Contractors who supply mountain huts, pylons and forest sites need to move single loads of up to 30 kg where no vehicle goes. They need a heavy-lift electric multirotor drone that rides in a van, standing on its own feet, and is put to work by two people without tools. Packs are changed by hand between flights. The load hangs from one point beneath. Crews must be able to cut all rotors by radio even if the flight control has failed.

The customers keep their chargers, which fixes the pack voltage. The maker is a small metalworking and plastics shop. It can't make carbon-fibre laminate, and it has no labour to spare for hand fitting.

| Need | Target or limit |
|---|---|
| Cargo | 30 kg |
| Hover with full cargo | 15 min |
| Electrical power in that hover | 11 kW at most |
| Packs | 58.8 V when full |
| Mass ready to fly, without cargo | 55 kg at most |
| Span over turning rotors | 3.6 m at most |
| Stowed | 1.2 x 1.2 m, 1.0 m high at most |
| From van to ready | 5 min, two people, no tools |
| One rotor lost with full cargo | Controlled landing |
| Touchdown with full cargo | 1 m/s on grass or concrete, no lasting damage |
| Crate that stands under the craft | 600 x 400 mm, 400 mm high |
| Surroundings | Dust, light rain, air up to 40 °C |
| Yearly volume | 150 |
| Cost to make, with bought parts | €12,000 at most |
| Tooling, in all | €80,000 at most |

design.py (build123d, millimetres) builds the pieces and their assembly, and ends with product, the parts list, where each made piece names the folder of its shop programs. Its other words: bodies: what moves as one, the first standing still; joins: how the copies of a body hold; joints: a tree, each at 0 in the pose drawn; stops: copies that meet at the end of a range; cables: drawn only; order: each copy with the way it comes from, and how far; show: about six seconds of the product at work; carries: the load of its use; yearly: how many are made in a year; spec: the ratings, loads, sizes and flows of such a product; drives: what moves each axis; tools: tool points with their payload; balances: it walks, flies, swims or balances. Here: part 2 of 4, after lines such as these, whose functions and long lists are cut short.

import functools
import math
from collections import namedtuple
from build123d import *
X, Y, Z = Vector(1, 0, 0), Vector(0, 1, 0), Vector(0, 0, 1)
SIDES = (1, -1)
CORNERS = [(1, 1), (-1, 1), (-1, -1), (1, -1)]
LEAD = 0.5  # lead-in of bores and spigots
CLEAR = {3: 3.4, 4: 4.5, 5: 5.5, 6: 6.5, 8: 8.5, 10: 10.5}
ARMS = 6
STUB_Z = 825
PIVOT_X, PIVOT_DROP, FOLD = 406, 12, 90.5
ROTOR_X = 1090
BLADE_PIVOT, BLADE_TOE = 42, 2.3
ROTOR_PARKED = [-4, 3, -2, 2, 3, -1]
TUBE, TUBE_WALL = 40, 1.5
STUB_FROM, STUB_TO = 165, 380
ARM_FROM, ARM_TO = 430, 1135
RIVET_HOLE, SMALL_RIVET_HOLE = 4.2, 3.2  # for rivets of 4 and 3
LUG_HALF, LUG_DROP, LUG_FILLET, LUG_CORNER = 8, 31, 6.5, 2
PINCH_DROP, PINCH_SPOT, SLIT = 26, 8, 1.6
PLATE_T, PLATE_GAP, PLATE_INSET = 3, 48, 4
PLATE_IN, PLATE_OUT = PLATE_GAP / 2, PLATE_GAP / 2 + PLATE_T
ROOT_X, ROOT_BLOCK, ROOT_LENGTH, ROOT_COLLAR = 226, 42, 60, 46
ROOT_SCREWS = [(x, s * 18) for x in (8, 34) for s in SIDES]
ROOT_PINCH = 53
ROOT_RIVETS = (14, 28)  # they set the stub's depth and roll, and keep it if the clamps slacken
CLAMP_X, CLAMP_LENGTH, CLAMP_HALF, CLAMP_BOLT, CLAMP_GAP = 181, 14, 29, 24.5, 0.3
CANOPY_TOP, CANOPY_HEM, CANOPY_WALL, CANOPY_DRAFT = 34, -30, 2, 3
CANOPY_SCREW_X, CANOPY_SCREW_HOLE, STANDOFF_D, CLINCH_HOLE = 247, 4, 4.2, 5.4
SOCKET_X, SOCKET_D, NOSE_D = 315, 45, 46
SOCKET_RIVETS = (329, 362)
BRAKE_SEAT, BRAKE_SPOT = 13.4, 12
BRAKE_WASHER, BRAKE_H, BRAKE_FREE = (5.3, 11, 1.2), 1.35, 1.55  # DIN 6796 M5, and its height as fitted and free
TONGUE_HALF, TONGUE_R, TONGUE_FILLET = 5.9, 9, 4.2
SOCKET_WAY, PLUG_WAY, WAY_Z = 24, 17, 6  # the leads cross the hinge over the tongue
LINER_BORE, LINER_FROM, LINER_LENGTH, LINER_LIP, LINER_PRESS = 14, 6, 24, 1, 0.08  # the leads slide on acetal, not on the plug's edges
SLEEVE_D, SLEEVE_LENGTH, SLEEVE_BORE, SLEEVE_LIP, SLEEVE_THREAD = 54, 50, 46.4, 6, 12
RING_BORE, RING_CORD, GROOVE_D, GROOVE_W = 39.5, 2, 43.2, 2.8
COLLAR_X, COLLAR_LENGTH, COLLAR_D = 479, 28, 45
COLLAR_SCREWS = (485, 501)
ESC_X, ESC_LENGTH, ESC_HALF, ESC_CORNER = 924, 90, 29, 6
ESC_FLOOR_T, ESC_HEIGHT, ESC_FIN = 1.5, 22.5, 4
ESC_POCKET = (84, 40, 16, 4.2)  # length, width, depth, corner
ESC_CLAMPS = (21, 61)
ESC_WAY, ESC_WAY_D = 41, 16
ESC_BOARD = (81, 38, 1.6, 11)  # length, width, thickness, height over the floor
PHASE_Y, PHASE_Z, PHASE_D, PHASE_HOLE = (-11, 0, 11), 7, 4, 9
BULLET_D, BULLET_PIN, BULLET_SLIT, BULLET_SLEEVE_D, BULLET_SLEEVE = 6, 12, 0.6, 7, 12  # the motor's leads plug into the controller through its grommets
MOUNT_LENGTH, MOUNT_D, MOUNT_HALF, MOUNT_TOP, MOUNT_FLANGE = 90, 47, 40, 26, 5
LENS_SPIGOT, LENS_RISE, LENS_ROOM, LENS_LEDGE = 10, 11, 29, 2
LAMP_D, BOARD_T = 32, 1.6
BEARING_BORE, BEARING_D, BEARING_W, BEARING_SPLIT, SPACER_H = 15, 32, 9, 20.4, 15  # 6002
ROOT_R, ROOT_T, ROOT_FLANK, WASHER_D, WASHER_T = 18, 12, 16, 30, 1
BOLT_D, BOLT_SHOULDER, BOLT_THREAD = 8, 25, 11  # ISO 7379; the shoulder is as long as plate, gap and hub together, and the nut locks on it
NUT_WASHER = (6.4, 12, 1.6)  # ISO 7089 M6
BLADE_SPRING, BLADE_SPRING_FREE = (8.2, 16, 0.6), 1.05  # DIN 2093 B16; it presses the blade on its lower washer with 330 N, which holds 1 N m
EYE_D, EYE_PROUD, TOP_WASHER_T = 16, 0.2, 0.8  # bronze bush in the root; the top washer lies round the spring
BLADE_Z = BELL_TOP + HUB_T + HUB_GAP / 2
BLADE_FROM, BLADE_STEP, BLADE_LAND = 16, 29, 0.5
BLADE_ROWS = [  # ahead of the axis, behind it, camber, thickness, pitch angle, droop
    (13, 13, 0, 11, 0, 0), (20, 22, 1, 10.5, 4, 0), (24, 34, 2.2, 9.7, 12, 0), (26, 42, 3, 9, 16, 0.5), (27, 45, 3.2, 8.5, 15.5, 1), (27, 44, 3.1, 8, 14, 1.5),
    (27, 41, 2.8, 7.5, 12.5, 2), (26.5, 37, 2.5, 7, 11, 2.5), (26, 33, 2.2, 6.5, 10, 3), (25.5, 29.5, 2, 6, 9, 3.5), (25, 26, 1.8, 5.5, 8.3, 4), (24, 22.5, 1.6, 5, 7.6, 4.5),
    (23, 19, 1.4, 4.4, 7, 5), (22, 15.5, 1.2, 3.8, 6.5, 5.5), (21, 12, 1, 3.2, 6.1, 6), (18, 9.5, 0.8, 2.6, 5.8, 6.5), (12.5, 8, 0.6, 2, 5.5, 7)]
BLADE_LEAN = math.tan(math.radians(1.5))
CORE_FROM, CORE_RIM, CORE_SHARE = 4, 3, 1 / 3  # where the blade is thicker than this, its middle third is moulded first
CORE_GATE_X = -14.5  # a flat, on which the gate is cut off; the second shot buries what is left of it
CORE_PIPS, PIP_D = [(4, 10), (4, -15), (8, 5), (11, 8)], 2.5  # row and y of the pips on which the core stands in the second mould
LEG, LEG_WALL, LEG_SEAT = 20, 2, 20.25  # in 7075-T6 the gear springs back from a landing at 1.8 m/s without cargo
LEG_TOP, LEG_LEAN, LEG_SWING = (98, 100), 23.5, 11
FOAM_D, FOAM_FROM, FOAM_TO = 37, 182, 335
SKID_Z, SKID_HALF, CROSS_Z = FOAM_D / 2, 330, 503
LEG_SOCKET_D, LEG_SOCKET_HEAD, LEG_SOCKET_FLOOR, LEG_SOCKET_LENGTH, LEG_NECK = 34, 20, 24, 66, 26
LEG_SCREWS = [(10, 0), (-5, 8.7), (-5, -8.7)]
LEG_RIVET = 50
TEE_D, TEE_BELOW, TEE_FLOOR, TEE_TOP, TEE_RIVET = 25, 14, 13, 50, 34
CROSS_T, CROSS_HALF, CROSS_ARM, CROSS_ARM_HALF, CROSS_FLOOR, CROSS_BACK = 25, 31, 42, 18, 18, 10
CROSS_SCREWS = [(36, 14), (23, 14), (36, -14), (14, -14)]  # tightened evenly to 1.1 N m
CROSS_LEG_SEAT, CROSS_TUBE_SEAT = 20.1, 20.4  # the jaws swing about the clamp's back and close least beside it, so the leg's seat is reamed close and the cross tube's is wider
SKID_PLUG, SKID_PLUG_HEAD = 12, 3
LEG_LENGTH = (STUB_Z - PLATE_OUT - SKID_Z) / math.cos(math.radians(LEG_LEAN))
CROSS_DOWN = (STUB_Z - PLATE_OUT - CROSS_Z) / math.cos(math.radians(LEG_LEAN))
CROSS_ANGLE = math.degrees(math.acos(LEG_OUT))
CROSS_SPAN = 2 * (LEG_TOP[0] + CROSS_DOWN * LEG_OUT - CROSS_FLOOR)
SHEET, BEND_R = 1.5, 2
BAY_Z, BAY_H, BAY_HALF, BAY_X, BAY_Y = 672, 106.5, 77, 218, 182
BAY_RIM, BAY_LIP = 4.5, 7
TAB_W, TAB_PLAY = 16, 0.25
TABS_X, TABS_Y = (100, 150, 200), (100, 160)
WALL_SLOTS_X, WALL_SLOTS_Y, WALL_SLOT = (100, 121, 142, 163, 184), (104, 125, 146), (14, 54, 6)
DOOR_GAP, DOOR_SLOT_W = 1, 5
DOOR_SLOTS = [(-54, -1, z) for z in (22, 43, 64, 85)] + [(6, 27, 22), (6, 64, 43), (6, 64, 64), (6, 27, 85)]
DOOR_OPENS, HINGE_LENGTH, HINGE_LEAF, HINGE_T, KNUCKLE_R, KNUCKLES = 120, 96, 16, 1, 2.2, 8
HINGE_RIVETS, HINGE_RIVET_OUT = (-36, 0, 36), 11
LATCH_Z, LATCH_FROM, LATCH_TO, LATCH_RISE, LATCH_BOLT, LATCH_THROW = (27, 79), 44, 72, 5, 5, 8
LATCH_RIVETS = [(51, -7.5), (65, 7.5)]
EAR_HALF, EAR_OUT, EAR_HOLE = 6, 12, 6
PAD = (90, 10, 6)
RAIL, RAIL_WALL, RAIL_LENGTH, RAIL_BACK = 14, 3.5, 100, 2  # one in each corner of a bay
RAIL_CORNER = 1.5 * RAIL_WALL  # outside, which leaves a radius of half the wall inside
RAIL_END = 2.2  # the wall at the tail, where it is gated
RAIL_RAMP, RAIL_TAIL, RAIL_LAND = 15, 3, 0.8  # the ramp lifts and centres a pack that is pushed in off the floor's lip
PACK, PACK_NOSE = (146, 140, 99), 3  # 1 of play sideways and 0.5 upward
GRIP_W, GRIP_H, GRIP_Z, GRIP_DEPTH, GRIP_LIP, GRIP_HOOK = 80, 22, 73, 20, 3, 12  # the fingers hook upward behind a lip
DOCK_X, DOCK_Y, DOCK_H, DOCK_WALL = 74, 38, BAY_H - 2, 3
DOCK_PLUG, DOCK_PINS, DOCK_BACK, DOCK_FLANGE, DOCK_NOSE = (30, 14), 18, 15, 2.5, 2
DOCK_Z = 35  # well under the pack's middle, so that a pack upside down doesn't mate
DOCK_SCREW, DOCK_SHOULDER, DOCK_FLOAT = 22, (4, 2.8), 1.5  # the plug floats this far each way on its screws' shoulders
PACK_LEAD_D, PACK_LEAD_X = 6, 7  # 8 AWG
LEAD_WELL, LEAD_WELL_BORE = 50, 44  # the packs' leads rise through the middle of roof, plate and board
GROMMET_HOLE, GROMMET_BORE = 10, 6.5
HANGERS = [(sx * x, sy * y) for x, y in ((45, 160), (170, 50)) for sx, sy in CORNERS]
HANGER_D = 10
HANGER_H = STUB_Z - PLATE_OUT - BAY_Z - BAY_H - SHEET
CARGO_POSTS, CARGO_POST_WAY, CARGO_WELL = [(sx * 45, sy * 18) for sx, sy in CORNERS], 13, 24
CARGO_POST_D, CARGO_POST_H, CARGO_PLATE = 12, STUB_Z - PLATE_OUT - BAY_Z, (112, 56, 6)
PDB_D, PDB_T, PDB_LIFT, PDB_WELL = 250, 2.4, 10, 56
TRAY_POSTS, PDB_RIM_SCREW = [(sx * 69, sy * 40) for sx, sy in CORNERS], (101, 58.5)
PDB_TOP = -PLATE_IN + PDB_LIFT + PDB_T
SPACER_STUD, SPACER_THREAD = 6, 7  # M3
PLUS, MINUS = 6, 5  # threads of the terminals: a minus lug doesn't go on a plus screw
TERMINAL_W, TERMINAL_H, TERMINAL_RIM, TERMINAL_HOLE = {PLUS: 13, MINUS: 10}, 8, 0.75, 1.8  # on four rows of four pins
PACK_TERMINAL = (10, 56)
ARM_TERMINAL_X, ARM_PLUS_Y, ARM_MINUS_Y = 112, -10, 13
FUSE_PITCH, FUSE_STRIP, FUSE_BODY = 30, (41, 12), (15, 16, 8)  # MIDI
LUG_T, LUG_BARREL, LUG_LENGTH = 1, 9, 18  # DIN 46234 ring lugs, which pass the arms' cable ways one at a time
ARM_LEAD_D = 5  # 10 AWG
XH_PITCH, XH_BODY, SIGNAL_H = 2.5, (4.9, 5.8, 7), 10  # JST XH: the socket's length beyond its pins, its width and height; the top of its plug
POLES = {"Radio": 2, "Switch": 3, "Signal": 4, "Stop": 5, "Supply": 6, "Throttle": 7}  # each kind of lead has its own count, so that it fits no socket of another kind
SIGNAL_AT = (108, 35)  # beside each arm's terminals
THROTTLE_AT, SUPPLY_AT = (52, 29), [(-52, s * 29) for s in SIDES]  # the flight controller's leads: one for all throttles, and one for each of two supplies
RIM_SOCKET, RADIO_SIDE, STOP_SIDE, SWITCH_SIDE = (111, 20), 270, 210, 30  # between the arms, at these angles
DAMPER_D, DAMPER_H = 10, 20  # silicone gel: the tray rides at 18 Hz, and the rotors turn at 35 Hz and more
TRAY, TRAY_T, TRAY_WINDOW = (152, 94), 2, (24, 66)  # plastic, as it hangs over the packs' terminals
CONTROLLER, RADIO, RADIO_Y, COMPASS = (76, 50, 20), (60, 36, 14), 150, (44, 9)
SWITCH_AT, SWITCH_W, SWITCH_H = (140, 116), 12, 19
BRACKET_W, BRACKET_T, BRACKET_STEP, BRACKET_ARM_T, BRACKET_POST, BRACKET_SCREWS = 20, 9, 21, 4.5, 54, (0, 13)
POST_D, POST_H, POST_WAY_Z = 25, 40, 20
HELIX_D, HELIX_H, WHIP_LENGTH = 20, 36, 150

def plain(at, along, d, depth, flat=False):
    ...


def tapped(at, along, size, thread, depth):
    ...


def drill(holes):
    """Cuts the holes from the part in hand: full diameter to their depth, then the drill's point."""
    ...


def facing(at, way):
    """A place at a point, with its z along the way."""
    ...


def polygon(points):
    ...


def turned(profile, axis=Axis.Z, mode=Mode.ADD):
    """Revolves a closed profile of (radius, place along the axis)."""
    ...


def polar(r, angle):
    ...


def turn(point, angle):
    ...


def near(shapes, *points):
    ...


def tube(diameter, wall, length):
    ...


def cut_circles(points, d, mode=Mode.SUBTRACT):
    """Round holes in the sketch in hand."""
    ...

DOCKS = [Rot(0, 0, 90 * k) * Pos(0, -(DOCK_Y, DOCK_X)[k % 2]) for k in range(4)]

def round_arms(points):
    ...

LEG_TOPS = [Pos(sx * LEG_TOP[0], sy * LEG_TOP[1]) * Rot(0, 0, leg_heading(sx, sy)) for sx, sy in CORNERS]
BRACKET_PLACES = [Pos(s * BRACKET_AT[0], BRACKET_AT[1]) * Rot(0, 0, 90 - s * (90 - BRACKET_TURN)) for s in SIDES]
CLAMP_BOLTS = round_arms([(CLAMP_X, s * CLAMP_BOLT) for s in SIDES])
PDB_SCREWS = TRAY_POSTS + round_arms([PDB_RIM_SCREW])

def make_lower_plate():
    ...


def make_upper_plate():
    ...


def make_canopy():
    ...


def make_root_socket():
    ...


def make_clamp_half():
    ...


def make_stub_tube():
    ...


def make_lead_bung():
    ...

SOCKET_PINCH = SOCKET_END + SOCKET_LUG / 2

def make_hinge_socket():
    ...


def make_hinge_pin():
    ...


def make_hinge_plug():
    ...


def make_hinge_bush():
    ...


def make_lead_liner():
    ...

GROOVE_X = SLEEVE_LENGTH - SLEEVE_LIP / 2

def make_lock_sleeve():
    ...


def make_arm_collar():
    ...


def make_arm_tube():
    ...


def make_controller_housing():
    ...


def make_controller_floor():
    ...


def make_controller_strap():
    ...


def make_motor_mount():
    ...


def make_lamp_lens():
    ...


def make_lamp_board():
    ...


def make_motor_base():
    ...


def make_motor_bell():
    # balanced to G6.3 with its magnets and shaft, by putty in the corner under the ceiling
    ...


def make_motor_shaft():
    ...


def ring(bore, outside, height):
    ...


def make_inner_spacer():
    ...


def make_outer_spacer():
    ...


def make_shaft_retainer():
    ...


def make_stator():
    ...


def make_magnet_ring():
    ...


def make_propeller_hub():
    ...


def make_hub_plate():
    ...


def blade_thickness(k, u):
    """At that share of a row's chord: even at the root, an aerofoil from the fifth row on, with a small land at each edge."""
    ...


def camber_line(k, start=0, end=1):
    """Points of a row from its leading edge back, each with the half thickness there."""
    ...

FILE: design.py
def blade_section(line, share=1):
    over, under = ([p + Z * s * half * share for p, half in line] for s in SIDES)
    return Wire([Edge.make_spline(over, parameters=list(range(9))), Edge.make_line(over[-1], under[-1]),
                 Edge.make_spline(under[::-1], parameters=list(range(9))), Edge.make_line(under[0], over[0])])


def blade_root(inset=0):
    with BuildSketch() as root:
        SlotCenterPoint((ROOT_FLANK / 2, 0), (ROOT_FLANK, 0), 2 * (ROOT_R - inset))
    return root.sketch


@functools.cache
def blade_body():
    with BuildPart() as body:
        loft([Pos(0, 0, z) * blade_root(abs(z) * BLADE_LEAN) for z in (-ROOT_T / 2, 0, ROOT_T / 2)], ruled=True)
        add(Solid.make_loft([blade_section(camber_line(k)) for k in range(len(BLADE_ROWS))]))
    return body.part


@functools.cache
def core_plate():
    sections = []
    for k, (ahead, behind, *_) in enumerate(BLADE_ROWS):
        chord = ahead + behind
        if thick := [y / chord for y in range(CORE_RIM, int(chord) - CORE_RIM + 1) if blade_thickness(k, y / chord) >= CORE_FROM]:
            sections.append(blade_section(camber_line(k, thick[0], thick[-1]), CORE_SHARE))
    with BuildPart() as plate:
        extrude(blade_root(CORE_RIM), CORE_SHARE * ROOT_T / 2, both=True)
        split(bisect_by=Plane.YZ.offset(CORE_GATE_X))
        add(Solid.make_loft(sections, ruled=True))
    return plate.part


def core_pips():
    return [Solid.make_cylinder(PIP_D / 2, 4 * ROOT_T, Plane((BLADE_FROM + k * BLADE_STEP, y, -2 * ROOT_T))) for k, y in CORE_PIPS]


@functools.cache
def make_left_core():
    with BuildPart() as core:
        add(core_pips())
        add(blade_body(), mode=Mode.INTERSECT)
        add(core_plate())
        Cylinder(EYE_D / 2, 2 * ROOT_T, mode=Mode.SUBTRACT)
    return core.part


def make_right_core():
    with BuildPart() as core:
        add(mirror(make_left_core(), Plane.XZ, mode=Mode.PRIVATE))
    return core.part


@functools.cache
def make_left_blade():
    # blades are conditioned, weighed on a moment scale and kept in pairs; the heavier tip is sanded until a pair agrees within 20 g mm
    with BuildPart() as blade:
        add(blade_body())
        add([core_plate(), *core_pips()], mode=Mode.SUBTRACT)
        Cylinder(EYE_D / 2, 2 * ROOT_T, mode=Mode.SUBTRACT)
    return blade.part


def make_right_blade():
    with BuildPart() as blade:
        add(mirror(make_left_blade(), Plane.XZ, mode=Mode.PRIVATE))
    return blade.part


EYE_BORE, EYE_LENGTH = BOLT_D + 0.05, ROOT_T + EYE_PROUD


def make_blade_bush():
    with BuildPart() as bush:
        turned([(EYE_BORE / 2, 0), (EYE_D / 2, 0), (EYE_D / 2, EYE_LENGTH), (EYE_BORE / 2 + LEAD, EYE_LENGTH), (EYE_BORE / 2, EYE_LENGTH - LEAD)])
    return bush.part


# ======== Landing gear; a leg's z runs up along it

LEG_UP = Z.rotate(Axis.Y, LEG_LEAN)
LEG_SOCKET_OUT = [(LEG_NECK / 2 - 1, -LEG_SOCKET_LENGTH), (LEG_NECK / 2, 1 - LEG_SOCKET_LENGTH), (LEG_NECK / 2, -LEG_SOCKET_HEAD - 6), (LEG_SOCKET_D / 2, -LEG_SOCKET_HEAD), (LEG_SOCKET_D / 2, 9)]
LEG_SOCKET_IN = [(LEG_SEAT / 2 + LEAD, -LEG_SOCKET_LENGTH), (LEG_SEAT / 2, LEAD - LEG_SOCKET_LENGTH), (LEG_SEAT / 2, -LEG_SOCKET_FLOOR)]
LEG_SOCKET_TAPS = [tapped(Vector(*p).rotate(Axis.Y, LEG_LEAN), -LEG_UP, 4, 8.5, 10) for p in LEG_SCREWS]
LEG_SOCKET_HOLES = [plain((-LEG_NECK / 2, 0, -LEG_RIVET), X, RIVET_HOLE, 5)]


def make_leg_socket():
    with BuildPart() as socket:
        turned(LEG_SOCKET_OUT + [(0, 9), (0, -LEG_SOCKET_FLOOR)] + LEG_SOCKET_IN[::-1])
        split(bisect_by=Plane((0, 0, 0), z_dir=LEG_UP), keep=Keep.BOTTOM)
        drill(LEG_SOCKET_TAPS + LEG_SOCKET_HOLES)
    return socket.part


LEG_TUBE = LEG_LENGTH - LEG_SOCKET_FLOOR - TEE_FLOOR
LEG_HOLES = [plain((x, 0, -LEG / 2), Z, RIVET_HOLE, 4) for x in (LEG_RIVET - LEG_SOCKET_FLOOR, LEG_TUBE + TEE_FLOOR - TEE_RIVET)]


def make_leg():
    with BuildPart() as leg:
        tube(LEG, LEG_WALL, LEG_TUBE)
        drill(LEG_HOLES)
    return leg.part


def make_cross_tube():
    with BuildPart() as cross:
        tube(LEG, LEG_WALL, CROSS_SPAN)
    return cross.part


def make_skid():
    with BuildPart() as skid:
        tube(LEG, LEG_WALL, 2 * SKID_HALF)
    return skid.part


TEE_OUT = [(TEE_D / 2 - 1, TEE_TOP), (TEE_D / 2, TEE_TOP - 2), (TEE_D / 2, 3 - TEE_BELOW), (TEE_D / 2 - 3, -TEE_BELOW)]
TEE_IN = [(LEG_SEAT / 2 + LEAD, TEE_TOP), (LEG_SEAT / 2, TEE_TOP - LEAD), (LEG_SEAT / 2, TEE_FLOOR)]


def skid_way(hand):
    """The skid's axis in a leg's frame; hand is 1 at the front left and rear right."""
    return (Rot(0, LEG_LEAN, 0) * Rot(0, 0, -hand * LEG_SWING) * Pos(0, hand, 0)).position


def tee_holes(hand):
    return [plain(skid_way(hand) * (TEE_D / 2 + 1), -skid_way(hand), LEG_SEAT, TEE_D + 4), plain((-TEE_D / 2, 0, TEE_RIVET), X, RIVET_HOLE, 5)]


def skid_tee(hand):
    with BuildPart() as tee:
        turned(TEE_OUT + [(0, -TEE_BELOW), (0, TEE_FLOOR)] + TEE_IN[::-1])
        drill(tee_holes(hand))
    return tee.part


def make_right_tee():
    return skid_tee(1)


def make_left_tee():
    return skid_tee(-1)


CROSS_LEG = Vector(*polar(1, CROSS_ANGLE))  # up the leg; x runs along the cross tube
CROSS_BORES = [plain(CROSS_LEG * CROSS_HALF, -CROSS_LEG, CROSS_LEG_SEAT, 2 * CROSS_HALF + 1), plain((CROSS_ARM, 0, 0), -X, CROSS_TUBE_SEAT, CROSS_ARM - CROSS_FLOOR, flat=True)]
CROSS_HOLES = [h for p in CROSS_SCREWS for h in (plain((*p, CROSS_T / 2), -Z, CLEAR[3], CROSS_T / 2, flat=True), tapped((*p, 0), -Z, 3, CROSS_T / 2 + 1, CROSS_T / 2 + 2.5))]


def cross_outline():
    with BuildSketch() as outline:
        Rectangle(2 * CROSS_HALF, CROSS_T, rotation=CROSS_ANGLE)
        Rectangle(CROSS_ARM, 2 * CROSS_ARM_HALF, align=(Align.MIN, Align.CENTER))
        crotches = [((CROSS_T / 2 + y * CROSS_LEG.X) / CROSS_LEG.Y, y) for y in (CROSS_ARM_HALF, -CROSS_ARM_HALF)]
        fillet(near(outline.vertices(), *crotches), 3.2)
        fillet(outline.vertices().group_by(Axis.X)[-1], 4)
    return outline.sketch


def make_cross_clamp():
    back = Z.cross(CROSS_LEG) * CROSS_T / 2
    with BuildPart() as clamp:
        extrude(cross_outline(), CROSS_T / 2, both=True)
        fillet(near(clamp.edges(), *[back + Z * s * CROSS_T / 2 for s in SIDES]), CROSS_BACK)
        Box(4 * CROSS_ARM, 2 * CROSS_ARM, SLIT, rotation=(0, 0, CROSS_ANGLE), align=(Align.CENTER, Align.MAX, Align.CENTER), mode=Mode.SUBTRACT)
        drill(CROSS_BORES + CROSS_HOLES)
        with Locations(facing(CROSS_BORES[0].at, -CROSS_LEG)):
            Cone(CROSS_LEG_SEAT / 2 + LEAD, CROSS_LEG_SEAT / 2 - LEAD, 2 * LEAD, align=(Align.CENTER, Align.CENTER, Align.MIN), mode=Mode.SUBTRACT)
    return clamp.part


FOAM_BORE = LEG - 1


def make_skid_sleeve():
    with BuildPart() as sleeve:
        tube(FOAM_D, (FOAM_D - FOAM_BORE) / 2, FOAM_TO - FOAM_FROM)
    return sleeve.part


SKID_BORE = LEG - 2 * LEG_WALL
SKID_PLUG_OUT = [(SKID_BORE / 2 - LEAD, -SKID_PLUG), (SKID_BORE / 2 - 0.1, 1.5 - SKID_PLUG), (SKID_BORE / 2 - 0.1, 0), (LEG / 2, 0), (LEG / 2, SKID_PLUG_HEAD)]


def make_skid_plug():
    with BuildPart() as plug:
        turned(SKID_PLUG_OUT + [(0, SKID_PLUG_HEAD), (0, -SKID_PLUG)])
    return plug.part


# ======== Battery box; z = 0 is the top of its floor

WALL_MID = BAY_HALF + SHEET / 2


def deck_outline():
    """The cross that floor and roof share, with slots for the walls' tabs."""
    with BuildSketch() as deck:
        Rectangle(2 * (BAY_X + BAY_LIP), 2 * (BAY_HALF + BAY_RIM))
        Rectangle(2 * (BAY_HALF + BAY_RIM), 2 * (BAY_Y + BAY_LIP))
        fillet(deck.vertices(), 2)
        with Locations(*[(sx * x, sy * WALL_MID) for x in TABS_X for sx, sy in CORNERS]):
            Rectangle(TAB_W + 2 * TAB_PLAY, SHEET + 2 * TAB_PLAY, mode=Mode.SUBTRACT)
        with Locations(*[(sx * WALL_MID, sy * y) for y in TABS_Y for sx, sy in CORNERS]):
            Rectangle(SHEET + 2 * TAB_PLAY, TAB_W + 2 * TAB_PLAY, mode=Mode.SUBTRACT)
    return deck.sketch


def make_box_floor():
    with BuildPart() as floor:
        with BuildSketch():
            add(deck_outline())
            cut_circles(CARGO_POSTS, CLEAR[5])
            cut_circles([(0, 0)], CARGO_WELL)
        extrude(amount=SHEET)
    return floor.part


ROOF_HOLES = [plain((*p, SHEET), -Z, CLINCH_HOLE, SHEET + 1) for p in HANGERS]


def make_box_roof():
    with BuildPart() as roof:
        with BuildSketch():
            add(deck_outline())
            cut_circles(CARGO_POSTS, CARGO_POST_WAY)
            cut_circles([(0, 0)], LEAD_WELL)
        extrude(amount=SHEET)
        drill(ROOF_HOLES)
    return roof.part


BEND_AT = BAY_HALF + SHEET + BEND_R
HINGE_AXIS = (-BAY_HALF - SHEET - KNUCKLE_R, -SHEET - KNUCKLE_R, BAY_H / 2)  # in a door's frame: x to the right, -y outward


def wall_leg(end, tabs, slots, hinged):
    """One leg of a wall, flat, from its bend out to the bay's mouth. The mouth carries a door's hinge, or the ears for its bolts."""
    low, high, width = WALL_SLOT
    with BuildSketch() as leg:
        Polygon((BEND_AT, 0), (end, 0), (end, BAY_H), (BEND_AT, BAY_H), align=None)
        with Locations(*[(u, BAY_H / 2) for u in tabs]):
            Rectangle(TAB_W, BAY_H + 2 * SHEET)
        with Locations(*[(u, (low + high) / 2) for u in slots]):
            SlotOverall(high - low, width, rotation=90, mode=Mode.SUBTRACT)
        if hinged:
            cut_circles([(end - HINGE_AXIS[1] - HINGE_RIVET_OUT, BAY_H / 2 + z) for z in HINGE_RIVETS], SMALL_RIVET_HOLE)
        else:
            with Locations(*[(end, z) for z in LATCH_Z]):
                SlotOverall(2 * EAR_OUT, 2 * EAR_HALF)
            cut_circles([(end + SHEET + LATCH_RISE, z) for z in LATCH_Z], EAR_HOLE)
    return leg.sketch


def wall_legs(hand):
    return wall_leg(BAY_X, TABS_X, WALL_SLOTS_X, hand < 0), wall_leg(BAY_Y, TABS_Y, WALL_SLOTS_Y, hand > 0)


def box_wall(hand):
    """The wall in the corner of +x and, by its hand, +y or -y."""
    long, short = wall_legs(hand)
    with BuildPart() as wall:
        extrude(Plane.XZ.offset(-hand * BAY_HALF) * long, SHEET, dir=Y * hand)
        extrude(Plane((BAY_HALF, 0, 0), x_dir=Y * hand, z_dir=X * hand) * short, SHEET, dir=X)
        with BuildSketch():
            with Locations((BEND_AT, hand * BEND_AT)):
                Circle(BEND_R + SHEET)
                Circle(BEND_R, mode=Mode.SUBTRACT)
                Rectangle(10, 10, align=(Align.MAX, Align.MAX if hand > 0 else Align.MIN), mode=Mode.INTERSECT)
        extrude(amount=BAY_H)
    return wall.part


def make_left_wall():
    return box_wall(1)


def make_right_wall():
    return box_wall(-1)


DOOR_HINGE_RIVETS = [(HINGE_AXIS[0] + HINGE_RIVET_OUT, BAY_H / 2 + z) for z in HINGE_RIVETS]
DOOR_LATCH_RIVETS = [(x, z + dz) for z in LATCH_Z for x, dz in LATCH_RIVETS]


def make_door():
    with BuildPart() as door:
        with BuildSketch():
            with Locations((0, BAY_H / 2)):
                RectangleRounded(2 * (BAY_HALF + SHEET), BAY_H - 2 * DOOR_GAP, 2)
            with Locations(*[(BAY_HALF + SHEET, z) for z in LATCH_Z]):
                Rectangle(2 * (SHEET + DOOR_GAP), 2 * (EAR_HALF + DOOR_GAP), mode=Mode.SUBTRACT)
            for start, end, z in DOOR_SLOTS:
                with Locations(((start + end) / 2, z)):
                    SlotOverall(end - start, DOOR_SLOT_W, mode=Mode.SUBTRACT)
            cut_circles(DOOR_HINGE_RIVETS + DOOR_LATCH_RIVETS, SMALL_RIVET_HOLE)
        extrude(amount=SHEET)
    return door.part


def make_door_pad():
    with BuildPart() as pad:
        with BuildSketch():
            RectangleRounded(*PAD[:2], 3)
        extrude(amount=PAD[2])
    return pad.part


def hinge_leaf(fixed):
    """A leaf of the strip hinge about its pin: the moving one lies along x, the fixed one along y, with the pin and a stop."""
    inner, knuckle = KNUCKLE_R - HINGE_T, HINGE_LENGTH / KNUCKLES
    flip = (lambda a, b: (b, a)) if fixed else (lambda a, b: (a, b))
    strip = lambda start: polygon([flip(start, inner), flip(HINGE_LEAF, inner), flip(HINGE_LEAF, KNUCKLE_R), flip(start, KNUCKLE_R)])
    with BuildPart() as leaf:
        extrude(strip(KNUCKLE_R + 0.3), HINGE_LENGTH / 2, both=True)
        with BuildSketch(*[Plane.XY.offset((k + 0.5 - KNUCKLES / 2) * knuckle) for k in range(fixed, KNUCKLES, 2)]):
            Circle(KNUCKLE_R)
            add(strip(0))
            if fixed:
                add(polygon([turn(p, -DOOR_OPENS) for p in ((0, inner - HINGE_T), (5, inner - HINGE_T), (5, inner), (0, inner))]))
        extrude(amount=knuckle / 2 - 0.03, both=True)
        Cylinder(1 if fixed else 1.05, HINGE_LENGTH, mode=Mode.ADD if fixed else Mode.SUBTRACT)
        drill([plain((*flip(HINGE_RIVET_OUT, inner), z), (*flip(0, 1), 0), SMALL_RIVET_HOLE, 2) for z in HINGE_RIVETS])
    return leaf.part


def make_latch_case():
    with BuildPart() as case:
        with BuildSketch():
            with Locations((LATCH_FROM, 0)):
                RectangleRounded(LATCH_TO - LATCH_FROM, 21, 2, align=(Align.MIN, Align.CENTER))
            cut_circles(LATCH_RIVETS, SMALL_RIVET_HOLE)
        extrude(amount=HINGE_T)
        with BuildSketch(Plane.YZ.offset(LATCH_FROM)):
            with Locations((0, LATCH_RISE)):
                Circle(4.5)
                Rectangle(9, LATCH_RISE, align=(Align.CENTER, Align.MAX))
        extrude(amount=LATCH_TO - LATCH_FROM)
        drill([plain((LATCH_FROM, 0, LATCH_RISE), X, LATCH_BOLT + 0.1, 40), plain((LATCH_TO - 6 - LATCH_THROW, 0, LATCH_RISE), X, 7, LATCH_THROW, flat=True)])
    return case.part


def make_latch_bolt():
    r, collar, tip = LATCH_BOLT / 2, LATCH_TO - 6, BAY_HALF + 4.5
    with BuildPart() as bolt:
        turned([(0, LATCH_FROM - 10), (3.5, LATCH_FROM - 10), (4.5, LATCH_FROM - 9), (4.5, LATCH_FROM - 4), (3.2, LATCH_FROM - 2), (3.2, LATCH_FROM), (r, LATCH_FROM),
                (r, collar - 2), (3.3, collar - 2), (3.3, collar), (r, collar), (r, tip - 1), (r - 1, tip), (0, tip)], Axis.X)
    return bolt.part


def make_pack_dock():
    w, h = (size + 2 * DOCK_FLOAT for size in DOCK_PLUG)
    with BuildPart() as dock:
        with BuildSketch():
            RectangleRounded(2 * DOCK_X, 2 * DOCK_Y, 5)
        extrude(amount=DOCK_H)
        with BuildSketch(Plane.XY.offset(DOCK_WALL)):
            RectangleRounded(2 * (DOCK_X - DOCK_WALL), 2 * (DOCK_Y - DOCK_WALL), 2)
        extrude(amount=BAY_H, mode=Mode.SUBTRACT)
        for place in DOCKS:
            with Locations(place * Pos(0, 0, DOCK_Z)):
                Box(2 * DOCK_SCREW + 10, 9, h + 6, align=(Align.CENTER, Align.MIN, Align.CENTER))
                Box(w, 20, h, mode=Mode.SUBTRACT)
            drill([plain((place * Pos(s * DOCK_SCREW, 0, DOCK_Z)).position, (place * Pos(Y)).position - place.position, 2.4, 10) for s in SIDES])
        with BuildSketch(Plane.XZ):
            with Locations(*[(s * 34, 76) for s in SIDES]):
                RectangleRounded(56, 36, 8)
            with Locations(*[(s * 48, 30) for s in SIDES]):
                RectangleRounded(28, 36, 8)
        extrude(amount=DOCK_Y, both=True, mode=Mode.SUBTRACT)
        drill([plain((*p, 0), Z, CARGO_POST_WAY, DOCK_WALL + 1) for p in CARGO_POSTS] + [plain((0, 0, 0), Z, CARGO_WELL, DOCK_WALL + 1)])
    return dock.part


def make_dock_plug():
    w, h = DOCK_PLUG
    with BuildPart() as plug:
        with BuildSketch(Plane.XZ.offset(-DOCK_BACK)):
            RectangleRounded(w, h, 3)
        extrude(amount=DOCK_BACK + DOCK_PINS)
        chamfer(plug.faces().sort_by(Axis.Y)[0].edges(), DOCK_NOSE)
        with BuildSketch(Plane.XZ):
            RectangleRounded(2 * DOCK_SCREW + 12, h, 3)
            cut_circles([(s * DOCK_SCREW, 0) for s in SIDES], DOCK_SHOULDER[0] + 2 * DOCK_FLOAT)
        extrude(amount=DOCK_FLANGE)
    return plug.part


def make_dock_screw():
    r, shoulder = DOCK_SHOULDER[0] / 2, DOCK_SHOULDER[1]
    return solid_of([(0, -8), (1, -8), (1.5, -7), (1.5, 0), (r, 0), (r, shoulder), (5, shoulder), (5, shoulder + 1), (3.5, shoulder + 2), (0, shoulder + 2)])


def make_battery_pack():
    w, depth, h = PACK
    recess = DOCK_SHOULDER[1] + 3
    with BuildPart() as pack:
        with BuildSketch(Plane.XZ):
            with Locations((0, RAIL_WALL)):
                RectangleRounded(w, h, 5, align=(Align.CENTER, Align.MIN))
        extrude(amount=depth)
        chamfer(pack.faces().sort_by(Axis.Y)[-1].edges(), PACK_NOSE)
        with BuildSketch(Plane.XZ):
            with Locations((0, DOCK_Z)):
                Rectangle(2 * DOCK_SCREW + 18, DOCK_PLUG[1] + 8)
        extrude(amount=recess, mode=Mode.SUBTRACT)
        with BuildSketch(Plane.XZ):
            with Locations((0, DOCK_Z)):
                RectangleRounded(DOCK_PLUG[0] + 0.3, DOCK_PLUG[1] + 0.3, 3)
        extrude(amount=DOCK_PINS, mode=Mode.SUBTRACT)
        chamfer(near(pack.faces().filter_by(Plane.XZ), (0, -recess, DOCK_Z))[0].inner_wires()[0].edges(), DOCK_FLOAT)
        with BuildSketch(Plane.XZ.offset(depth)):
            with Locations((0, GRIP_Z)):
                RectangleRounded(GRIP_W, GRIP_H, 5)
        extrude(amount=-GRIP_LIP, mode=Mode.SUBTRACT)
        with BuildSketch(Plane.XZ.offset(depth - GRIP_LIP)):
            with Locations((0, GRIP_Z + GRIP_HOOK / 2)):
                RectangleRounded(GRIP_W, GRIP_H + GRIP_HOOK, 5)
        extrude(amount=GRIP_LIP - GRIP_DEPTH, mode=Mode.SUBTRACT)
    return pack.part


def rail_section(wall):
    """An angle that lies on its corner, as it does in its mould; its two radii share their centre."""
    with BuildSketch() as section:
        Polygon(*[turn(p, 45) for p in ((0, 0), (RAIL, 0), (RAIL, wall), (wall, wall), (wall, RAIL), (0, RAIL))], align=None)
        fillet(near(section.vertices(), (0, 0)), RAIL_CORNER)
        fillet(near(section.vertices(), turn((wall, wall), 45)), RAIL_CORNER - wall)
    return section.sketch


def make_pack_rail():
    """The bay's mouth is at x = 0."""
    sections = [(0, RAIL_LAND), (RAIL_RAMP, RAIL_WALL), (RAIL_LENGTH - RAIL_TAIL, RAIL_WALL), (RAIL_LENGTH, RAIL_END)]
    with BuildPart() as rail:
        loft([Plane.YZ.offset(x) * rail_section(wall) for x, wall in sections], ruled=True)
    return rail.part


HANGER = (CLEAR[4], HANGER_D, HANGER_H)


def make_box_hanger():
    return ring(*HANGER)


CARGO_POST_OUT = [(CARGO_POST_D / 2 - LEAD, CARGO_POST_H), (CARGO_POST_D / 2, CARGO_POST_H - LEAD), (CARGO_POST_D / 2, LEAD), (CARGO_POST_D / 2 - LEAD, 0)]
CARGO_POST_TAPS = [tapped((0, 0, CARGO_POST_H), -Z, 5, 15, 17.5), tapped((0, 0, 0), Z, 5, 15, 17.5)]


def make_cargo_post():
    with BuildPart() as post:
        turned(CARGO_POST_OUT + [(0, 0), (0, CARGO_POST_H)])
        drill(CARGO_POST_TAPS)
    return post.part


def make_cargo_plate():
    with BuildPart() as plate:
        with BuildSketch():
            RectangleRounded(*CARGO_PLATE[:2], 10)
            cut_circles(CARGO_POSTS, CLEAR[5] + 0.5)
            cut_circles([(0, 0)], CLEAR[10])
        extrude(amount=CARGO_PLATE[2])
    return plate.part


def make_cargo_eye():
    # DIN 580 M10
    with BuildPart() as eye:
        turned([(0, -17), (4.2, -17), (5, -16), (5, 0), (12.5, 0), (12.5, 4), (8, 8), (0, 8)])
        with Locations((0, 0, 23.5)):
            Torus(17.5, 5, rotation=(90, 90, 0))
    return eye.part


# ======== Electronics and antennas

def terminal_pins(size):
    pitch = (TERMINAL_W[size] - 2 * TERMINAL_RIM) / 3
    return list(GridLocations(pitch, pitch, 4, 4).local_locations)


def make_power_board():
    terminals = {PLUS: PACK_PLUS + FUSE_FEEDS + ARM_PLUS, MINUS: PACK_MINUS + ARM_MINUS}
    pins = [place * pin for size, places in terminals.items() for place in places for pin in terminal_pins(size)]
    with BuildPart() as board:
        with BuildSketch():
            Circle(PDB_D / 2)
            cut_circles(PDB_SCREWS, 3.2)
            cut_circles([(0, 0)], PDB_WELL)
            cut_circles(pins, TERMINAL_HOLE)
        extrude(amount=PDB_T)
    return board.part


def make_controller_tray():
    with BuildPart() as tray:
        with BuildSketch():
            RectangleRounded(*TRAY, 7)
            with Locations(*[(s * 56, 0) for s in SIDES]):
                RectangleRounded(*TRAY_WINDOW, 6, mode=Mode.SUBTRACT)
            cut_circles(TRAY_POSTS, CLEAR[3])
        extrude(amount=TRAY_T)
    return tray.part

def bracket_outline(end):
    with BuildSketch() as outline:
        with Locations((-7, 0)):
            RectangleRounded(end + 7, BRACKET_W, 5, align=(Align.MIN, Align.CENTER))
    return outline.sketch


BRACKET_END = BRACKET_POST + 11
BRACKET_HOLES = [tapped((x, 0, 0), -Z, 4, BRACKET_T + 1.5, BRACKET_T + 3) for x in BRACKET_SCREWS] + [plain((BRACKET_POST, 0, 0), -Z, CLEAR[8], BRACKET_T + 1)]
POST_FOOT = BRACKET_ARM_T - BRACKET_T


def make_antenna_bracket():
    with BuildPart() as bracket:
        extrude(bracket_outline(BRACKET_END), -BRACKET_T)
        with Locations((BRACKET_STEP, 0, POST_FOOT)):
            Box(BRACKET_END, BRACKET_W, BRACKET_T, align=(Align.MIN, Align.CENTER, Align.MIN), mode=Mode.SUBTRACT)
        drill(BRACKET_HOLES)
    return bracket.part


POST_OUT = [(HELIX_D / 2 + LEAD, POST_H), (POST_D / 2, POST_H - 4), (POST_D / 2, LEAD), (POST_D / 2 - LEAD, 0)]
POST_TAPS = [tapped((0, 0, POST_H), -Z, 8, 13, POST_H / 2 + 1), tapped((0, 0, 0), Z, 8, 13, POST_H / 2 + 1)]
POST_HOLES = [plain((0, POST_D / 2, POST_WAY_Z), -Y, 6, POST_D / 2)]


def make_antenna_post():
    with BuildPart() as post:
        turned(POST_OUT + [(0, 0), (0, POST_H)])
        drill(POST_TAPS + POST_HOLES)
    return post.part


def solid_of(profile):
    with BuildPart() as piece:
        turned(profile)
    return piece.part


def case(length, width, height):
    with BuildPart() as unit:
        with BuildSketch():
            RectangleRounded(length, width, 3)
        extrude(amount=height)
        chamfer(unit.faces().sort_by(Axis.Z)[-1].edges(), 1)
    return unit.part


def make_controller_board():
    length, width, t, z = ESC_BOARD
    with BuildPart() as board:
        with BuildSketch():
            RectangleRounded(length, width, 4)
        extrude(amount=t)
        with Locations((8, 0, t)), GridLocations(13, 16, 3, 2):
            Box(11, 13, ESC_POCKET[2] - z - t, align=(Align.CENTER, Align.CENTER, Align.MIN))
        with Locations(*[(-30, y, -4.8) for y in (-11, 0, 11)]):
            Cylinder(5, 16, rotation=(0, 90, 0))
        with Locations(*[(length / 2, y, 0) for y in PHASE_Y]):
            Box(BULLET_PIN + 3, BULLET_D + 2, 2 * (z - PHASE_Z), align=(Align.MAX, Align.CENTER, Align.MAX))
        drill([plain((length / 2, y, PHASE_Z - z), -X, BULLET_D, BULLET_PIN + 1, flat=True) for y in PHASE_Y])
    return board.part


def make_phase_plug():
    """A hollow pin, slit into four springy fingers."""
    r, root = BULLET_D / 2 + 0.02, -2
    with BuildPart() as plug:
        turned([(0, root), (r - 0.8, root), (r - 0.8, -BULLET_PIN), (r - 0.5, -BULLET_PIN), (r, 1 - BULLET_PIN), (r, 0), (BULLET_SLEEVE_D / 2, 0), (BULLET_SLEEVE_D / 2, BULLET_SLEEVE), (0, BULLET_SLEEVE)])
        with BuildSketch(Plane.XY.offset(root)), PolarLocations(0, 2, angular_range=180):
            Rectangle(2 * BULLET_D, BULLET_SLIT)
        extrude(amount=-BULLET_PIN, mode=Mode.SUBTRACT)
    return plug.part


# Terminals on the board, each with x the way that its lead leaves: the packs', the arms', and those that feed the arms' fuses
PACK_PLUS, PACK_MINUS = ([Rot(0, 0, 90 * k) * Pos(s * PACK_TERMINAL[0], -PACK_TERMINAL[1]) * Rot(0, 0, 90) for k in range(len(DOCKS))] for s in SIDES)
ARM_PLUS, ARM_MINUS = ([Rot(0, 0, 60 * k) * Pos(ARM_TERMINAL_X, y) for k in range(ARMS)] for y in (ARM_PLUS_Y, ARM_MINUS_Y))
FUSE_FEEDS = [place * Pos(-FUSE_PITCH, 0) for place in ARM_PLUS]


def make_terminal(size):
    with BuildPart() as terminal:
        Box(TERMINAL_W[size], TERMINAL_W[size], TERMINAL_H, align=(Align.CENTER, Align.CENTER, Align.MIN))
        Cylinder(size / 2, 2 * TERMINAL_H, mode=Mode.SUBTRACT)
    return terminal.part


def barrel(lead):
    """Radius of a lug's barrel for a lead of that diameter."""
    return lead / 2 + 0.75


def make_ring_lug(size, lead):
    with BuildPart() as lug:
        with BuildSketch():
            Circle(size / 2 + 2.5)
            Rectangle(LUG_BARREL + 2, lead, align=(Align.MIN, Align.CENTER))
            Circle(CLEAR[size] / 2, mode=Mode.SUBTRACT)
        extrude(amount=LUG_T)
        with BuildSketch(Plane.YZ.offset(LUG_BARREL)):
            with Locations((0, barrel(lead) - LUG_T / 2)):
                Circle(barrel(lead))
        extrude(amount=LUG_LENGTH - LUG_BARREL)
    return lug.part


def make_arm_fuse():
    with BuildPart() as fuse:
        with BuildSketch():
            RectangleRounded(*FUSE_STRIP, 2)
            cut_circles([(s * FUSE_PITCH / 2, 0) for s in SIDES], CLEAR[PLUS])
        extrude(amount=LUG_T)
        with Locations((0, 0, LUG_T / 2)):
            Box(*FUSE_BODY)
    return fuse.part


# Sockets on the board by their kind of lead, each with its place and heading
SOCKETS = {"Signal": [(turn(SIGNAL_AT, 60 * k), 60 * k + 90) for k in range(ARMS)], "Throttle": [(THROTTLE_AT, 90)], "Supply": [(p, 90) for p in SUPPLY_AT],
           **{kind: [(turn(RIM_SOCKET, a), a + 90)] for kind, a in (("Radio", RADIO_SIDE), ("Stop", STOP_SIDE), ("Switch", SWITCH_SIDE))}}


def make_signal_plug(poles, grip=0.04):
    span, (ends, width, _) = (poles - 1) * XH_PITCH, XH_BODY
    with BuildPart() as plug:
        with BuildSketch(Plane.XY.offset(2)):
            Rectangle(span + ends - 1.6 + grip, width - 1.6 + grip)
            with Locations(*[(s * span / 2, -width / 2) for s in SIDES]):
                Rectangle(1, 1, align=(Align.CENTER, Align.MIN))
        extrude(amount=SIGNAL_H - 2)
    return plug.part


def make_signal_socket(poles):
    ends, width, height = XH_BODY
    with BuildPart() as socket:
        Box((poles - 1) * XH_PITCH + ends, width, height, align=(Align.CENTER, Align.CENTER, Align.MIN))
        add(make_signal_plug(poles, 0), mode=Mode.SUBTRACT)
    return socket.part


def make_board_spacer():
    # nylon, to insulate the live board from the frame
    with BuildPart() as spacer:
        with BuildSketch():
            RegularPolygon(2.75, 6, major_radius=False)
        extrude(amount=PDB_LIFT)
        turned([(0, -SPACER_STUD), (1.2, -SPACER_STUD), (1.5, 0.3 - SPACER_STUD), (1.5, 0), (0, 0)])
        drill([plain((0, 0, PDB_LIFT), -Z, 3, SPACER_THREAD, flat=True)])
    return spacer.part


def make_damper():
    with BuildPart() as damper:
        turned([(0, -8), (1.5, -8), (1.5, 0), (DAMPER_D / 2, 0), (DAMPER_D / 2, 2), (3.5, DAMPER_H / 2), (DAMPER_D / 2, DAMPER_H - 2), (DAMPER_D / 2, DAMPER_H), (1.5, DAMPER_H), (1.5, DAMPER_H - 6), (0, DAMPER_H - 6)])
    return damper.part


# ======== Standard parts

def screw(kind, d, length):
    """ISO 4762 cap, ISO 7380 button or ISO 10642 countersunk screw."""
    r, tip = d / 2, [(0, -length), (d / 2 - 0.12 * d, -length), (d / 2, 0.12 * d - length)]
    if kind == "cap":
        head, top = {3: 2.75, 4: 3.5, 5: 4.25}[d], d
        profile = [(r, 0), (head, 0), (head, 0.9 * d), (head - 0.1 * d, top)]
    elif kind == "button":
        top = 0.55 * d
        profile = [(r, 0), (0.95 * d, 0), (0.95 * d, 0.08 * d), (0.8 * d, 0.33 * d), (0.45 * d, top)]
    else:
        top = 0
        profile = [(r, -0.62 * d), (1.12 * d, 0)]
    with BuildPart() as piece:
        turned(tip + profile + [(0, top)])
        with BuildSketch(Plane.XY.offset(top)):
            RegularPolygon((0.39 if kind == "cap" else 0.31) * d, 6, major_radius=False)
        extrude(amount=-0.4 * d, mode=Mode.SUBTRACT)
    return piece.part


def nut(d, flats, height, collar=0):
    with BuildPart() as piece:
        with BuildSketch():
            RegularPolygon(flats / 2, 6, major_radius=False)
        extrude(amount=height)
        if collar:
            turned([(0, height), (0.47 * flats, height), (0.4 * flats, height + collar), (0, height + collar)])
        Cylinder(d / 2, 4 * height, mode=Mode.SUBTRACT)
    return piece.part


def make_blade_bolt():
    with BuildPart() as bolt:
        turned([(0, -BOLT_SHOULDER - BOLT_THREAD), (3, -BOLT_SHOULDER - BOLT_THREAD), (3, -BOLT_SHOULDER), (BOLT_D / 2 - 0.015, -BOLT_SHOULDER), (BOLT_D / 2 - 0.015, 0), (6.5, 0), (6.5, 5), (6, 5.5), (0, 5.5)])
        with BuildSketch(Plane.XY.offset(5.5)):
            RegularPolygon(2, 6, major_radius=False)
        extrude(amount=-3.3, mode=Mode.SUBTRACT)
    return bolt.part


def disc_spring(bore, outside, thickness, height):
    return solid_of([(bore / 2, height - thickness), (outside / 2, 0), (outside / 2, thickness), (bore / 2, height)])


def blind_rivet(outside, inside):
    """As set through a fitting of that outside diameter and a tube of that bore."""
    grip = outside / 2 - math.sqrt((inside / 2) ** 2 - 2.6 ** 2)
    return solid_of([(1, 1.3), (2.5, 1.1), (4, 0.3), (4, 0), (2, 0), (2, -grip), (2.6, -grip), (2.6, -grip - 1.5), (1.8, -grip - 3), (0, -grip - 3), (0, 0), (1, 0)])


def grommet(hole, bore, wall, lip, sleeve=0):
    r = hole / 2
    tail = [(bore / 2, -sleeve), (r - 0.3, -sleeve), (r - 0.3, -lip)] if sleeve else [(bore / 2, -lip)]
    return solid_of([*tail, (r + lip, -lip), (r + lip, 0), (r, 0), (r, wall), (r + lip, wall), (r + lip, wall + lip), (bore / 2, wall + lip)])


def make_o_ring():
    with BuildPart() as seal:
        Torus((RING_BORE + RING_CORD) / 2, RING_CORD / 2)
    return seal.part


def make_arming_switch():
    half = SWITCH_W / 2
    with BuildPart() as switch:
        with BuildSketch():
            RectangleRounded(SWITCH_W + 3, SWITCH_W + 3, 1)
        extrude(amount=-1.5)
        turned([(0, -1.5), (4.5, -1.5), (4.5, -4), (3.5, -4.5), (0, -4.5)])
        Box(SWITCH_W, SWITCH_W, SWITCH_H - 5, align=(Align.CENTER, Align.CENTER, Align.MIN))
        for s in SIDES:
            extrude(Plane.XZ * polygon([(s * half, PLATE_T), (s * (half + 0.5), PLATE_T), (s * half, PLATE_T + 3)]), 2, both=True)
        with Locations(*[(s * 2, 0, SWITCH_H) for s in SIDES]):
            Box(2, 0.6, 5, align=(Align.CENTER, Align.CENTER, Align.MAX))
    return switch.part


# ======== Places

BODY = Pos(0, 0, STUB_Z)
UNDER, DECK, TOP = (Pos(0, 0, STUB_Z + z) for z in (-PLATE_OUT, -PLATE_IN, PLATE_OUT))
STUBS = [BODY * Rot(0, 0, 60 * k) for k in range(ARMS)]
ARM = [s * Pos(PIVOT_X, 0, -PIVOT_DROP) * Rot(0, FOLD, 0) * Pos(-PIVOT_X, 0, PIVOT_DROP) for s in STUBS]
ESCS = [a * Pos(ESC_X, 0, PLATE_IN) for a in ARM]
MOTORS = [a * Pos(ROTOR_X, 0, MOUNT_TOP) for a in ARM]
ROTORS = [m * Rot(0, 0, parked) for m, parked in zip(MOTORS, ROTOR_PARKED)]
BLADES = [[r * Pos(0, s * BLADE_PIVOT, BLADE_Z) * Rot(0, 0, 180 + s * BLADE_TOE) for s in SIDES] for r in ROTORS]
FLIP = Rot(180, 0, 0)
LEGS = [UNDER * top * Rot(0, -LEG_LEAN, 0) for top in LEG_TOPS]
FEET = [leg * Pos(0, 0, -LEG_LENGTH) for leg in LEGS]
SKID_X = FEET[0].position.X
KNEES = [(leg * Pos(0, 0, -CROSS_DOWN)).position for leg in LEGS]
CROSSES = [Location(Plane(knee, x_dir=-sx * X, z_dir=(-sx * X).cross(leg.position - knee))) for knee, leg, (sx, sy) in zip(KNEES, LEGS, CORNERS)]
BOX = Pos(0, 0, BAY_Z)
DOORS = [BOX * Rot(0, 0, 90 * k) * Pos(0, -(BAY_Y, BAY_X)[k % 2]) for k in range(4)]
DOOR_FACES = [door * Pos(0, -SHEET) * Rot(90, 0, 0) for door in DOORS]
PLUGS = [BOX * place * Pos(0, 0, DOCK_Z) for place in DOCKS]
RAIL_CORNERS = [Pos(sx * BAY_HALF, RAIL_BACK, (1 + sz) * BAY_H / 2) * Rot(0, 270 - 90 * k, 0) * Rot(0, 0, 90) * Rot(-45, 0, 0) for k, (sx, sz) in enumerate(CORNERS)]
BOARD = BODY * Pos(0, 0, PDB_TOP)
HEADERS = {kind: [BOARD * Pos(*p) * Rot(0, 0, a) for p, a in places] for kind, places in SOCKETS.items()}
ON_TERMINAL, ON_STRIP = Pos(0, 0, TERMINAL_H), Pos(0, 0, LUG_T)
PINS = [s * Pos(PIVOT_X, 0, -PIVOT_DROP) * Rot(-90, 0, 0) for s in STUBS]
LAMPS = [a * facing((ARM_TO - LENS_LEDGE - BOARD_T, 0, 0), X) for a in ARM]
PHASE_X = (ESC_LENGTH + ESC_BOARD[0]) / 2
BRACKETS = [UNDER * place for place in BRACKET_PLACES]
POSTS = [b * Pos(BRACKET_POST, 0, POST_FOOT) * Rot(0, 0, 90 - 90 * s) for b, s in zip(BRACKETS, (-1, 1))]
TRAY_Z = PDB_TOP + DAMPER_H
COMPASS_Z = TRAY_Z + TRAY_T + CONTROLLER[2]


def pinched(x):
    return facing((x, LUG_HALF, -PINCH_DROP), Y)


def both_sides(places, diameter):
    return [facing((x, s * diameter / 2, 0), s * Y) for x in places for s in SIDES]


if __name__ == "__main__":
    canopy, lower_plate, upper_plate = make_canopy(), make_lower_plate(), make_upper_plate()
    root_socket, clamp_half, stub_tube, arm_tube = make_root_socket(), make_clamp_half(), make_stub_tube(), make_arm_tube()
    hinge_socket, hinge_plug, hinge_bush, lock_sleeve, arm_collar = make_hinge_socket(), make_hinge_plug(), make_hinge_bush(), make_lock_sleeve(), make_arm_collar()
    hinge_pin, brake_washer, lead_liner = make_hinge_pin(), disc_spring(*BRAKE_WASHER, BRAKE_H), make_lead_liner()
    housing, esc_floor, esc_board, strap = make_controller_housing(), make_controller_floor(), make_controller_board(), make_controller_strap()
    motor_mount, lamp_lens, lamp_board = make_motor_mount(), make_lamp_lens(), make_lamp_board()
    motor_base, motor_bell, motor_shaft, stator, magnet_ring = make_motor_base(), make_motor_bell(), make_motor_shaft(), make_stator(), make_magnet_ring()
    inner_spacer, outer_spacer, retainer = make_inner_spacer(), make_outer_spacer(), make_shaft_retainer()
    hub, hub_plate, left_blade, right_blade, blade_bolt = make_propeller_hub(), make_hub_plate(), make_left_blade(), make_right_blade(), make_blade_bolt()
    left_core, right_core, blade_bush = make_left_core(), make_right_core(), make_blade_bush()
    leg_socket, leg, cross_tube, cross_clamp, skid = make_leg_socket(), make_leg(), make_cross_tube(), make_cross_clamp(), make_skid()
    right_tee, left_tee, skid_sleeve, skid_plug = make_right_tee(), make_left_tee(), make_skid_sleeve(), make_skid_plug()
    box_floor, box_roof, left_wall, right_wall, door, door_pad = make_box_floor(), make_box_roof(), make_left_wall(), make_right_wall(), make_door(), make_door_pad()
    fixed_leaf, moving_leaf, latch_case, latch_bolt = hinge_leaf(True), hinge_leaf(False), make_latch_case(), make_latch_bolt()
    dock, dock_plug, pack, pack_rail, hanger = make_pack_dock(), make_dock_plug(), make_battery_pack(), make_pack_rail(), make_box_hanger()
    cargo_post, cargo_plate, cargo_eye = make_cargo_post(), make_cargo_plate(), make_cargo_eye()
    power_board, tray, damper, arm_fuse, phase_plug = make_power_board(), make_controller_tray(), make_damper(), make_arm_fuse(), make_phase_plug()
    plus_terminal, minus_terminal = make_terminal(PLUS), make_terminal(MINUS)
    pack_plus_lug, pack_minus_lug, arm_plus_lug, arm_minus_lug = (make_ring_lug(size, lead) for lead in (PACK_LEAD_D, ARM_LEAD_D) for size in (PLUS, MINUS))
    bracket, antenna_post, o_ring = make_antenna_bracket(), make_antenna_post(), make_o_ring()
    xh_socket, xh_plug = ({kind: make(poles) for kind, poles in POLES.items()} for make in (make_signal_socket, make_signal_plug))
    helix = solid_of([(0, -10), (4, -10), (4, 0), (HELIX_D / 2, 0), (HELIX_D / 2, HELIX_H - 1), (HELIX_D / 2 - 1, HELIX_H), (0, HELIX_H)])
    whip = solid_of([(0, -15), (4, -15), (4, 0), (6.5, 0), (6.5, 8), (5, 10), (5, 30), (3.5, 40), (3, WHIP_LENGTH - 2), (1.5, WHIP_LENGTH), (0, WHIP_LENGTH)])
    way_grommet, bung = grommet(ESC_WAY_D, 13, ESC_FLOOR_T, 1.5, sleeve=8), make_lead_bung()
    plate_grommet = grommet(GROMMET_HOLE, GROMMET_BORE, PLATE_T, 1.5)
    well_grommet, roof_grommet = (grommet(LEAD_WELL, LEAD_WELL_BORE, wall, 2) for wall in (PLATE_T, SHEET))
    phase_grommet = grommet(PHASE_HOLE, BULLET_SLEEVE_D, (ESC_LENGTH - ESC_POCKET[0]) / 2, 0.8)
    inner_ring, outer_ring = ring(BEARING_BORE, BEARING_SPLIT, BEARING_W), ring(BEARING_SPLIT + 0.1, BEARING_D, BEARING_W)
    blade_washer, standoff = ring(BOLT_D + 0.2, WASHER_D, WASHER_T), ring(3, STANDOFF_D, CANOPY_TOP - CANOPY_WALL - PLATE_IN)
    top_washer, blade_spring, nut_washer = ring(EYE_D + 0.5, WASHER_D, TOP_WASHER_T), disc_spring(*BLADE_SPRING, WASHER_T - EYE_PROUD), ring(*NUT_WASHER)
    clinch_nut = solid_of([(2, -0.9), (2.7, -0.9), (2.7, 0), (3.95, 0), (3.95, 2), (2, 2)])
    door_rivet = solid_of([(0, 1.8), (1.8, 1.3), (2.6, 0), (1.5, 0), (1.5, -2.5), (2.6, -2.5), (1.8, -3.8), (0, -4.3)])
    dock_screw, root_rivet = make_dock_screw(), blind_rivet(PLATE_GAP, TUBE - 2 * TUBE_WALL)
    socket_rivet, mount_rivet = blind_rivet(SOCKET_D, TUBE - 2 * TUBE_WALL), blind_rivet(MOUNT_D, TUBE - 2 * TUBE_WALL)
    leg_rivet, tee_rivet = blind_rivet(LEG_NECK, SKID_BORE), blind_rivet(TEE_D, SKID_BORE)
    m3x6, m3x8, m4x10, m4x25, m5x16, m5x20 = (screw("button", *size) for size in ((3, 6), (3, 8), (4, 10), (4, 25), (5, 16), (5, 20)))
    m5x8, m5x10, m6x8 = (screw("button", *size) for size in ((5, 8), (5, 10), (6, 8)))
    cap3x25, cap4x12, cap4x16, cap4x35, cap4x50, cap4x60 = (screw("cap", *size) for size in ((3, 25), (4, 12), (4, 16), (4, 35), (4, 50), (4, 60)))
    sunk5x12, nut3, nut6, nut10 = screw("sunk", 5, 12), nut(3, 5.5, 2.4), nut(6, 10, 5.2, 1.8), nut(10, 16, 8.4)
    radio, compass, spacer = case(*RADIO), solid_of([(0, 0), (COMPASS[0] / 2, 0), (COMPASS[0] / 2, COMPASS[1]), (0, COMPASS[1])]), make_board_spacer()
    along_y, down_leg = Rot(0, 0, 90), Pos(0, 0, -LEG_SOCKET_FLOOR) * Rot(0, 90, 0)

    assembly = Compound(children=[
        UNDER * lower_plate,  # Lower plate-1
        TOP * Pos(0, 0, -PLATE_T) * upper_plate,  # Upper plate-1
        BODY * canopy,  # Canopy-1
        *[TOP * Pos(*p, -PLATE_T) * standoff for p in round_arms([(CANOPY_SCREW_X, 0)])],  # Canopy standoff
        *[BODY * Pos(*p, CANOPY_TOP) * m3x6 for p in round_arms([(CANOPY_SCREW_X, 0)])],  # Canopy screw
        *[s * Pos(ROOT_X, 0, 0) * root_socket for s in STUBS],  # Root socket
        *[s * facing((ROOT_X + x, y, side * PLATE_OUT), side * Z) * m4x10 for s in STUBS for side in SIDES for x, y in ROOT_SCREWS],  # Root screw
        *[s * pinched(ROOT_X + ROOT_PINCH) * cap4x16 for s in STUBS],  # Root pinch screw
        *[s * Pos(ROOT_X, 0, 0) * place * root_rivet for s in STUBS for place in both_sides(ROOT_RIVETS, PLATE_GAP)],  # Root rivet
        *[s * Pos(CLAMP_X, 0, 0) * Rot(a, 0, 0) * clamp_half for s in STUBS for a in (0, 180)],  # Stub clamp
        *[TOP * Pos(*p) * cap4x60 for p in CLAMP_BOLTS],  # Clamp bolt
        *[UNDER * Pos(*p) * FLIP * clinch_nut for p in CLAMP_BOLTS],  # Clamp nut
        *[s * Pos(STUB_FROM, 0, 0) * stub_tube for s in STUBS],  # Stub tube
        *[s * Pos(STUB_FROM, 0, 0) * bung for s in STUBS],  # Lead bung
        *[s * Pos(PIVOT_X, 0, 0) * hinge_socket for s in STUBS],  # Hinge socket
        *[s * pinched(PIVOT_X + SOCKET_PINCH) * cap4x16 for s in STUBS],  # Socket pinch screw
        *[s * place * socket_rivet for s in STUBS for place in both_sides(SOCKET_RIVETS, SOCKET_D)],  # Socket rivet
        *[place * hinge_pin for place in PINS],  # Hinge pin
        *[place * Pos(0, 0, -BRAKE_SEAT) * FLIP * brake_washer for place in PINS],  # Brake washer
        *[place * Pos(0, 0, -BRAKE_SEAT - BRAKE_H) * FLIP * m5x10 for place in PINS],  # Brake screw
        *[a * Pos(PIVOT_X, 0, 0) * hinge_plug for a in ARM],  # Hinge plug
        *[a * facing((PIVOT_X, s * TONGUE_HALF, -PIVOT_DROP), s * Y) * hinge_bush for a in ARM for s in SIDES],  # Hinge bush
        *[a * Pos(PIVOT_X + LINER_FROM, 0, WAY_Z) * lead_liner for a in ARM],  # Lead liner
        *[a * Pos(COLLAR_X - SLEEVE_LENGTH, 0, 0) * lock_sleeve for a in ARM],  # Lock sleeve
        *[a * facing((COLLAR_X - SLEEVE_LENGTH + GROOVE_X, 0, 0), X) * o_ring for a in ARM],  # Sleeve ring
        *[a * Pos(COLLAR_X, 0, 0) * arm_collar for a in ARM],  # Arm collar
        *[a * place * m4x10 for a in ARM for place in both_sides(COLLAR_SCREWS, COLLAR_D)],  # Collar screw
        *[a * pinched(COLLAR_X + COLLAR_LENGTH / 2) * cap4x16 for a in ARM],  # Collar pinch screw
        *[a * Pos(ARM_FROM, 0, 0) * arm_tube for a in ARM],  # Arm tube
        *[e * Pos(x, 0, -PLATE_IN) * clamp_half for e in ESCS for x in ESC_CLAMPS],  # Controller saddle
        *[e * Pos(x, 0, -PLATE_IN) * strap for e in ESCS for x in ESC_CLAMPS],  # Controller strap
        *[e * esc_floor for e in ESCS],  # Controller floor
        *[e * Pos(ESC_WAY, 0, 0) * way_grommet for e in ESCS],  # Grommet
        *[e * facing((ESC_LENGTH, y, ESC_FLOOR_T + PHASE_Z), -X) * phase_grommet for e in ESCS for y in PHASE_Y],  # Phase grommet
        *[e * Pos(0, 0, ESC_FLOOR_T) * housing for e in ESCS],  # Controller housing
        *[e * Pos(ESC_LENGTH / 2, 0, ESC_FLOOR_T + ESC_BOARD[3]) * esc_board for e in ESCS],  # Controller board
        *[e * facing((PHASE_X, y, ESC_FLOOR_T + PHASE_Z), X) * phase_plug for e in ESCS for y in PHASE_Y],  # Phase plug
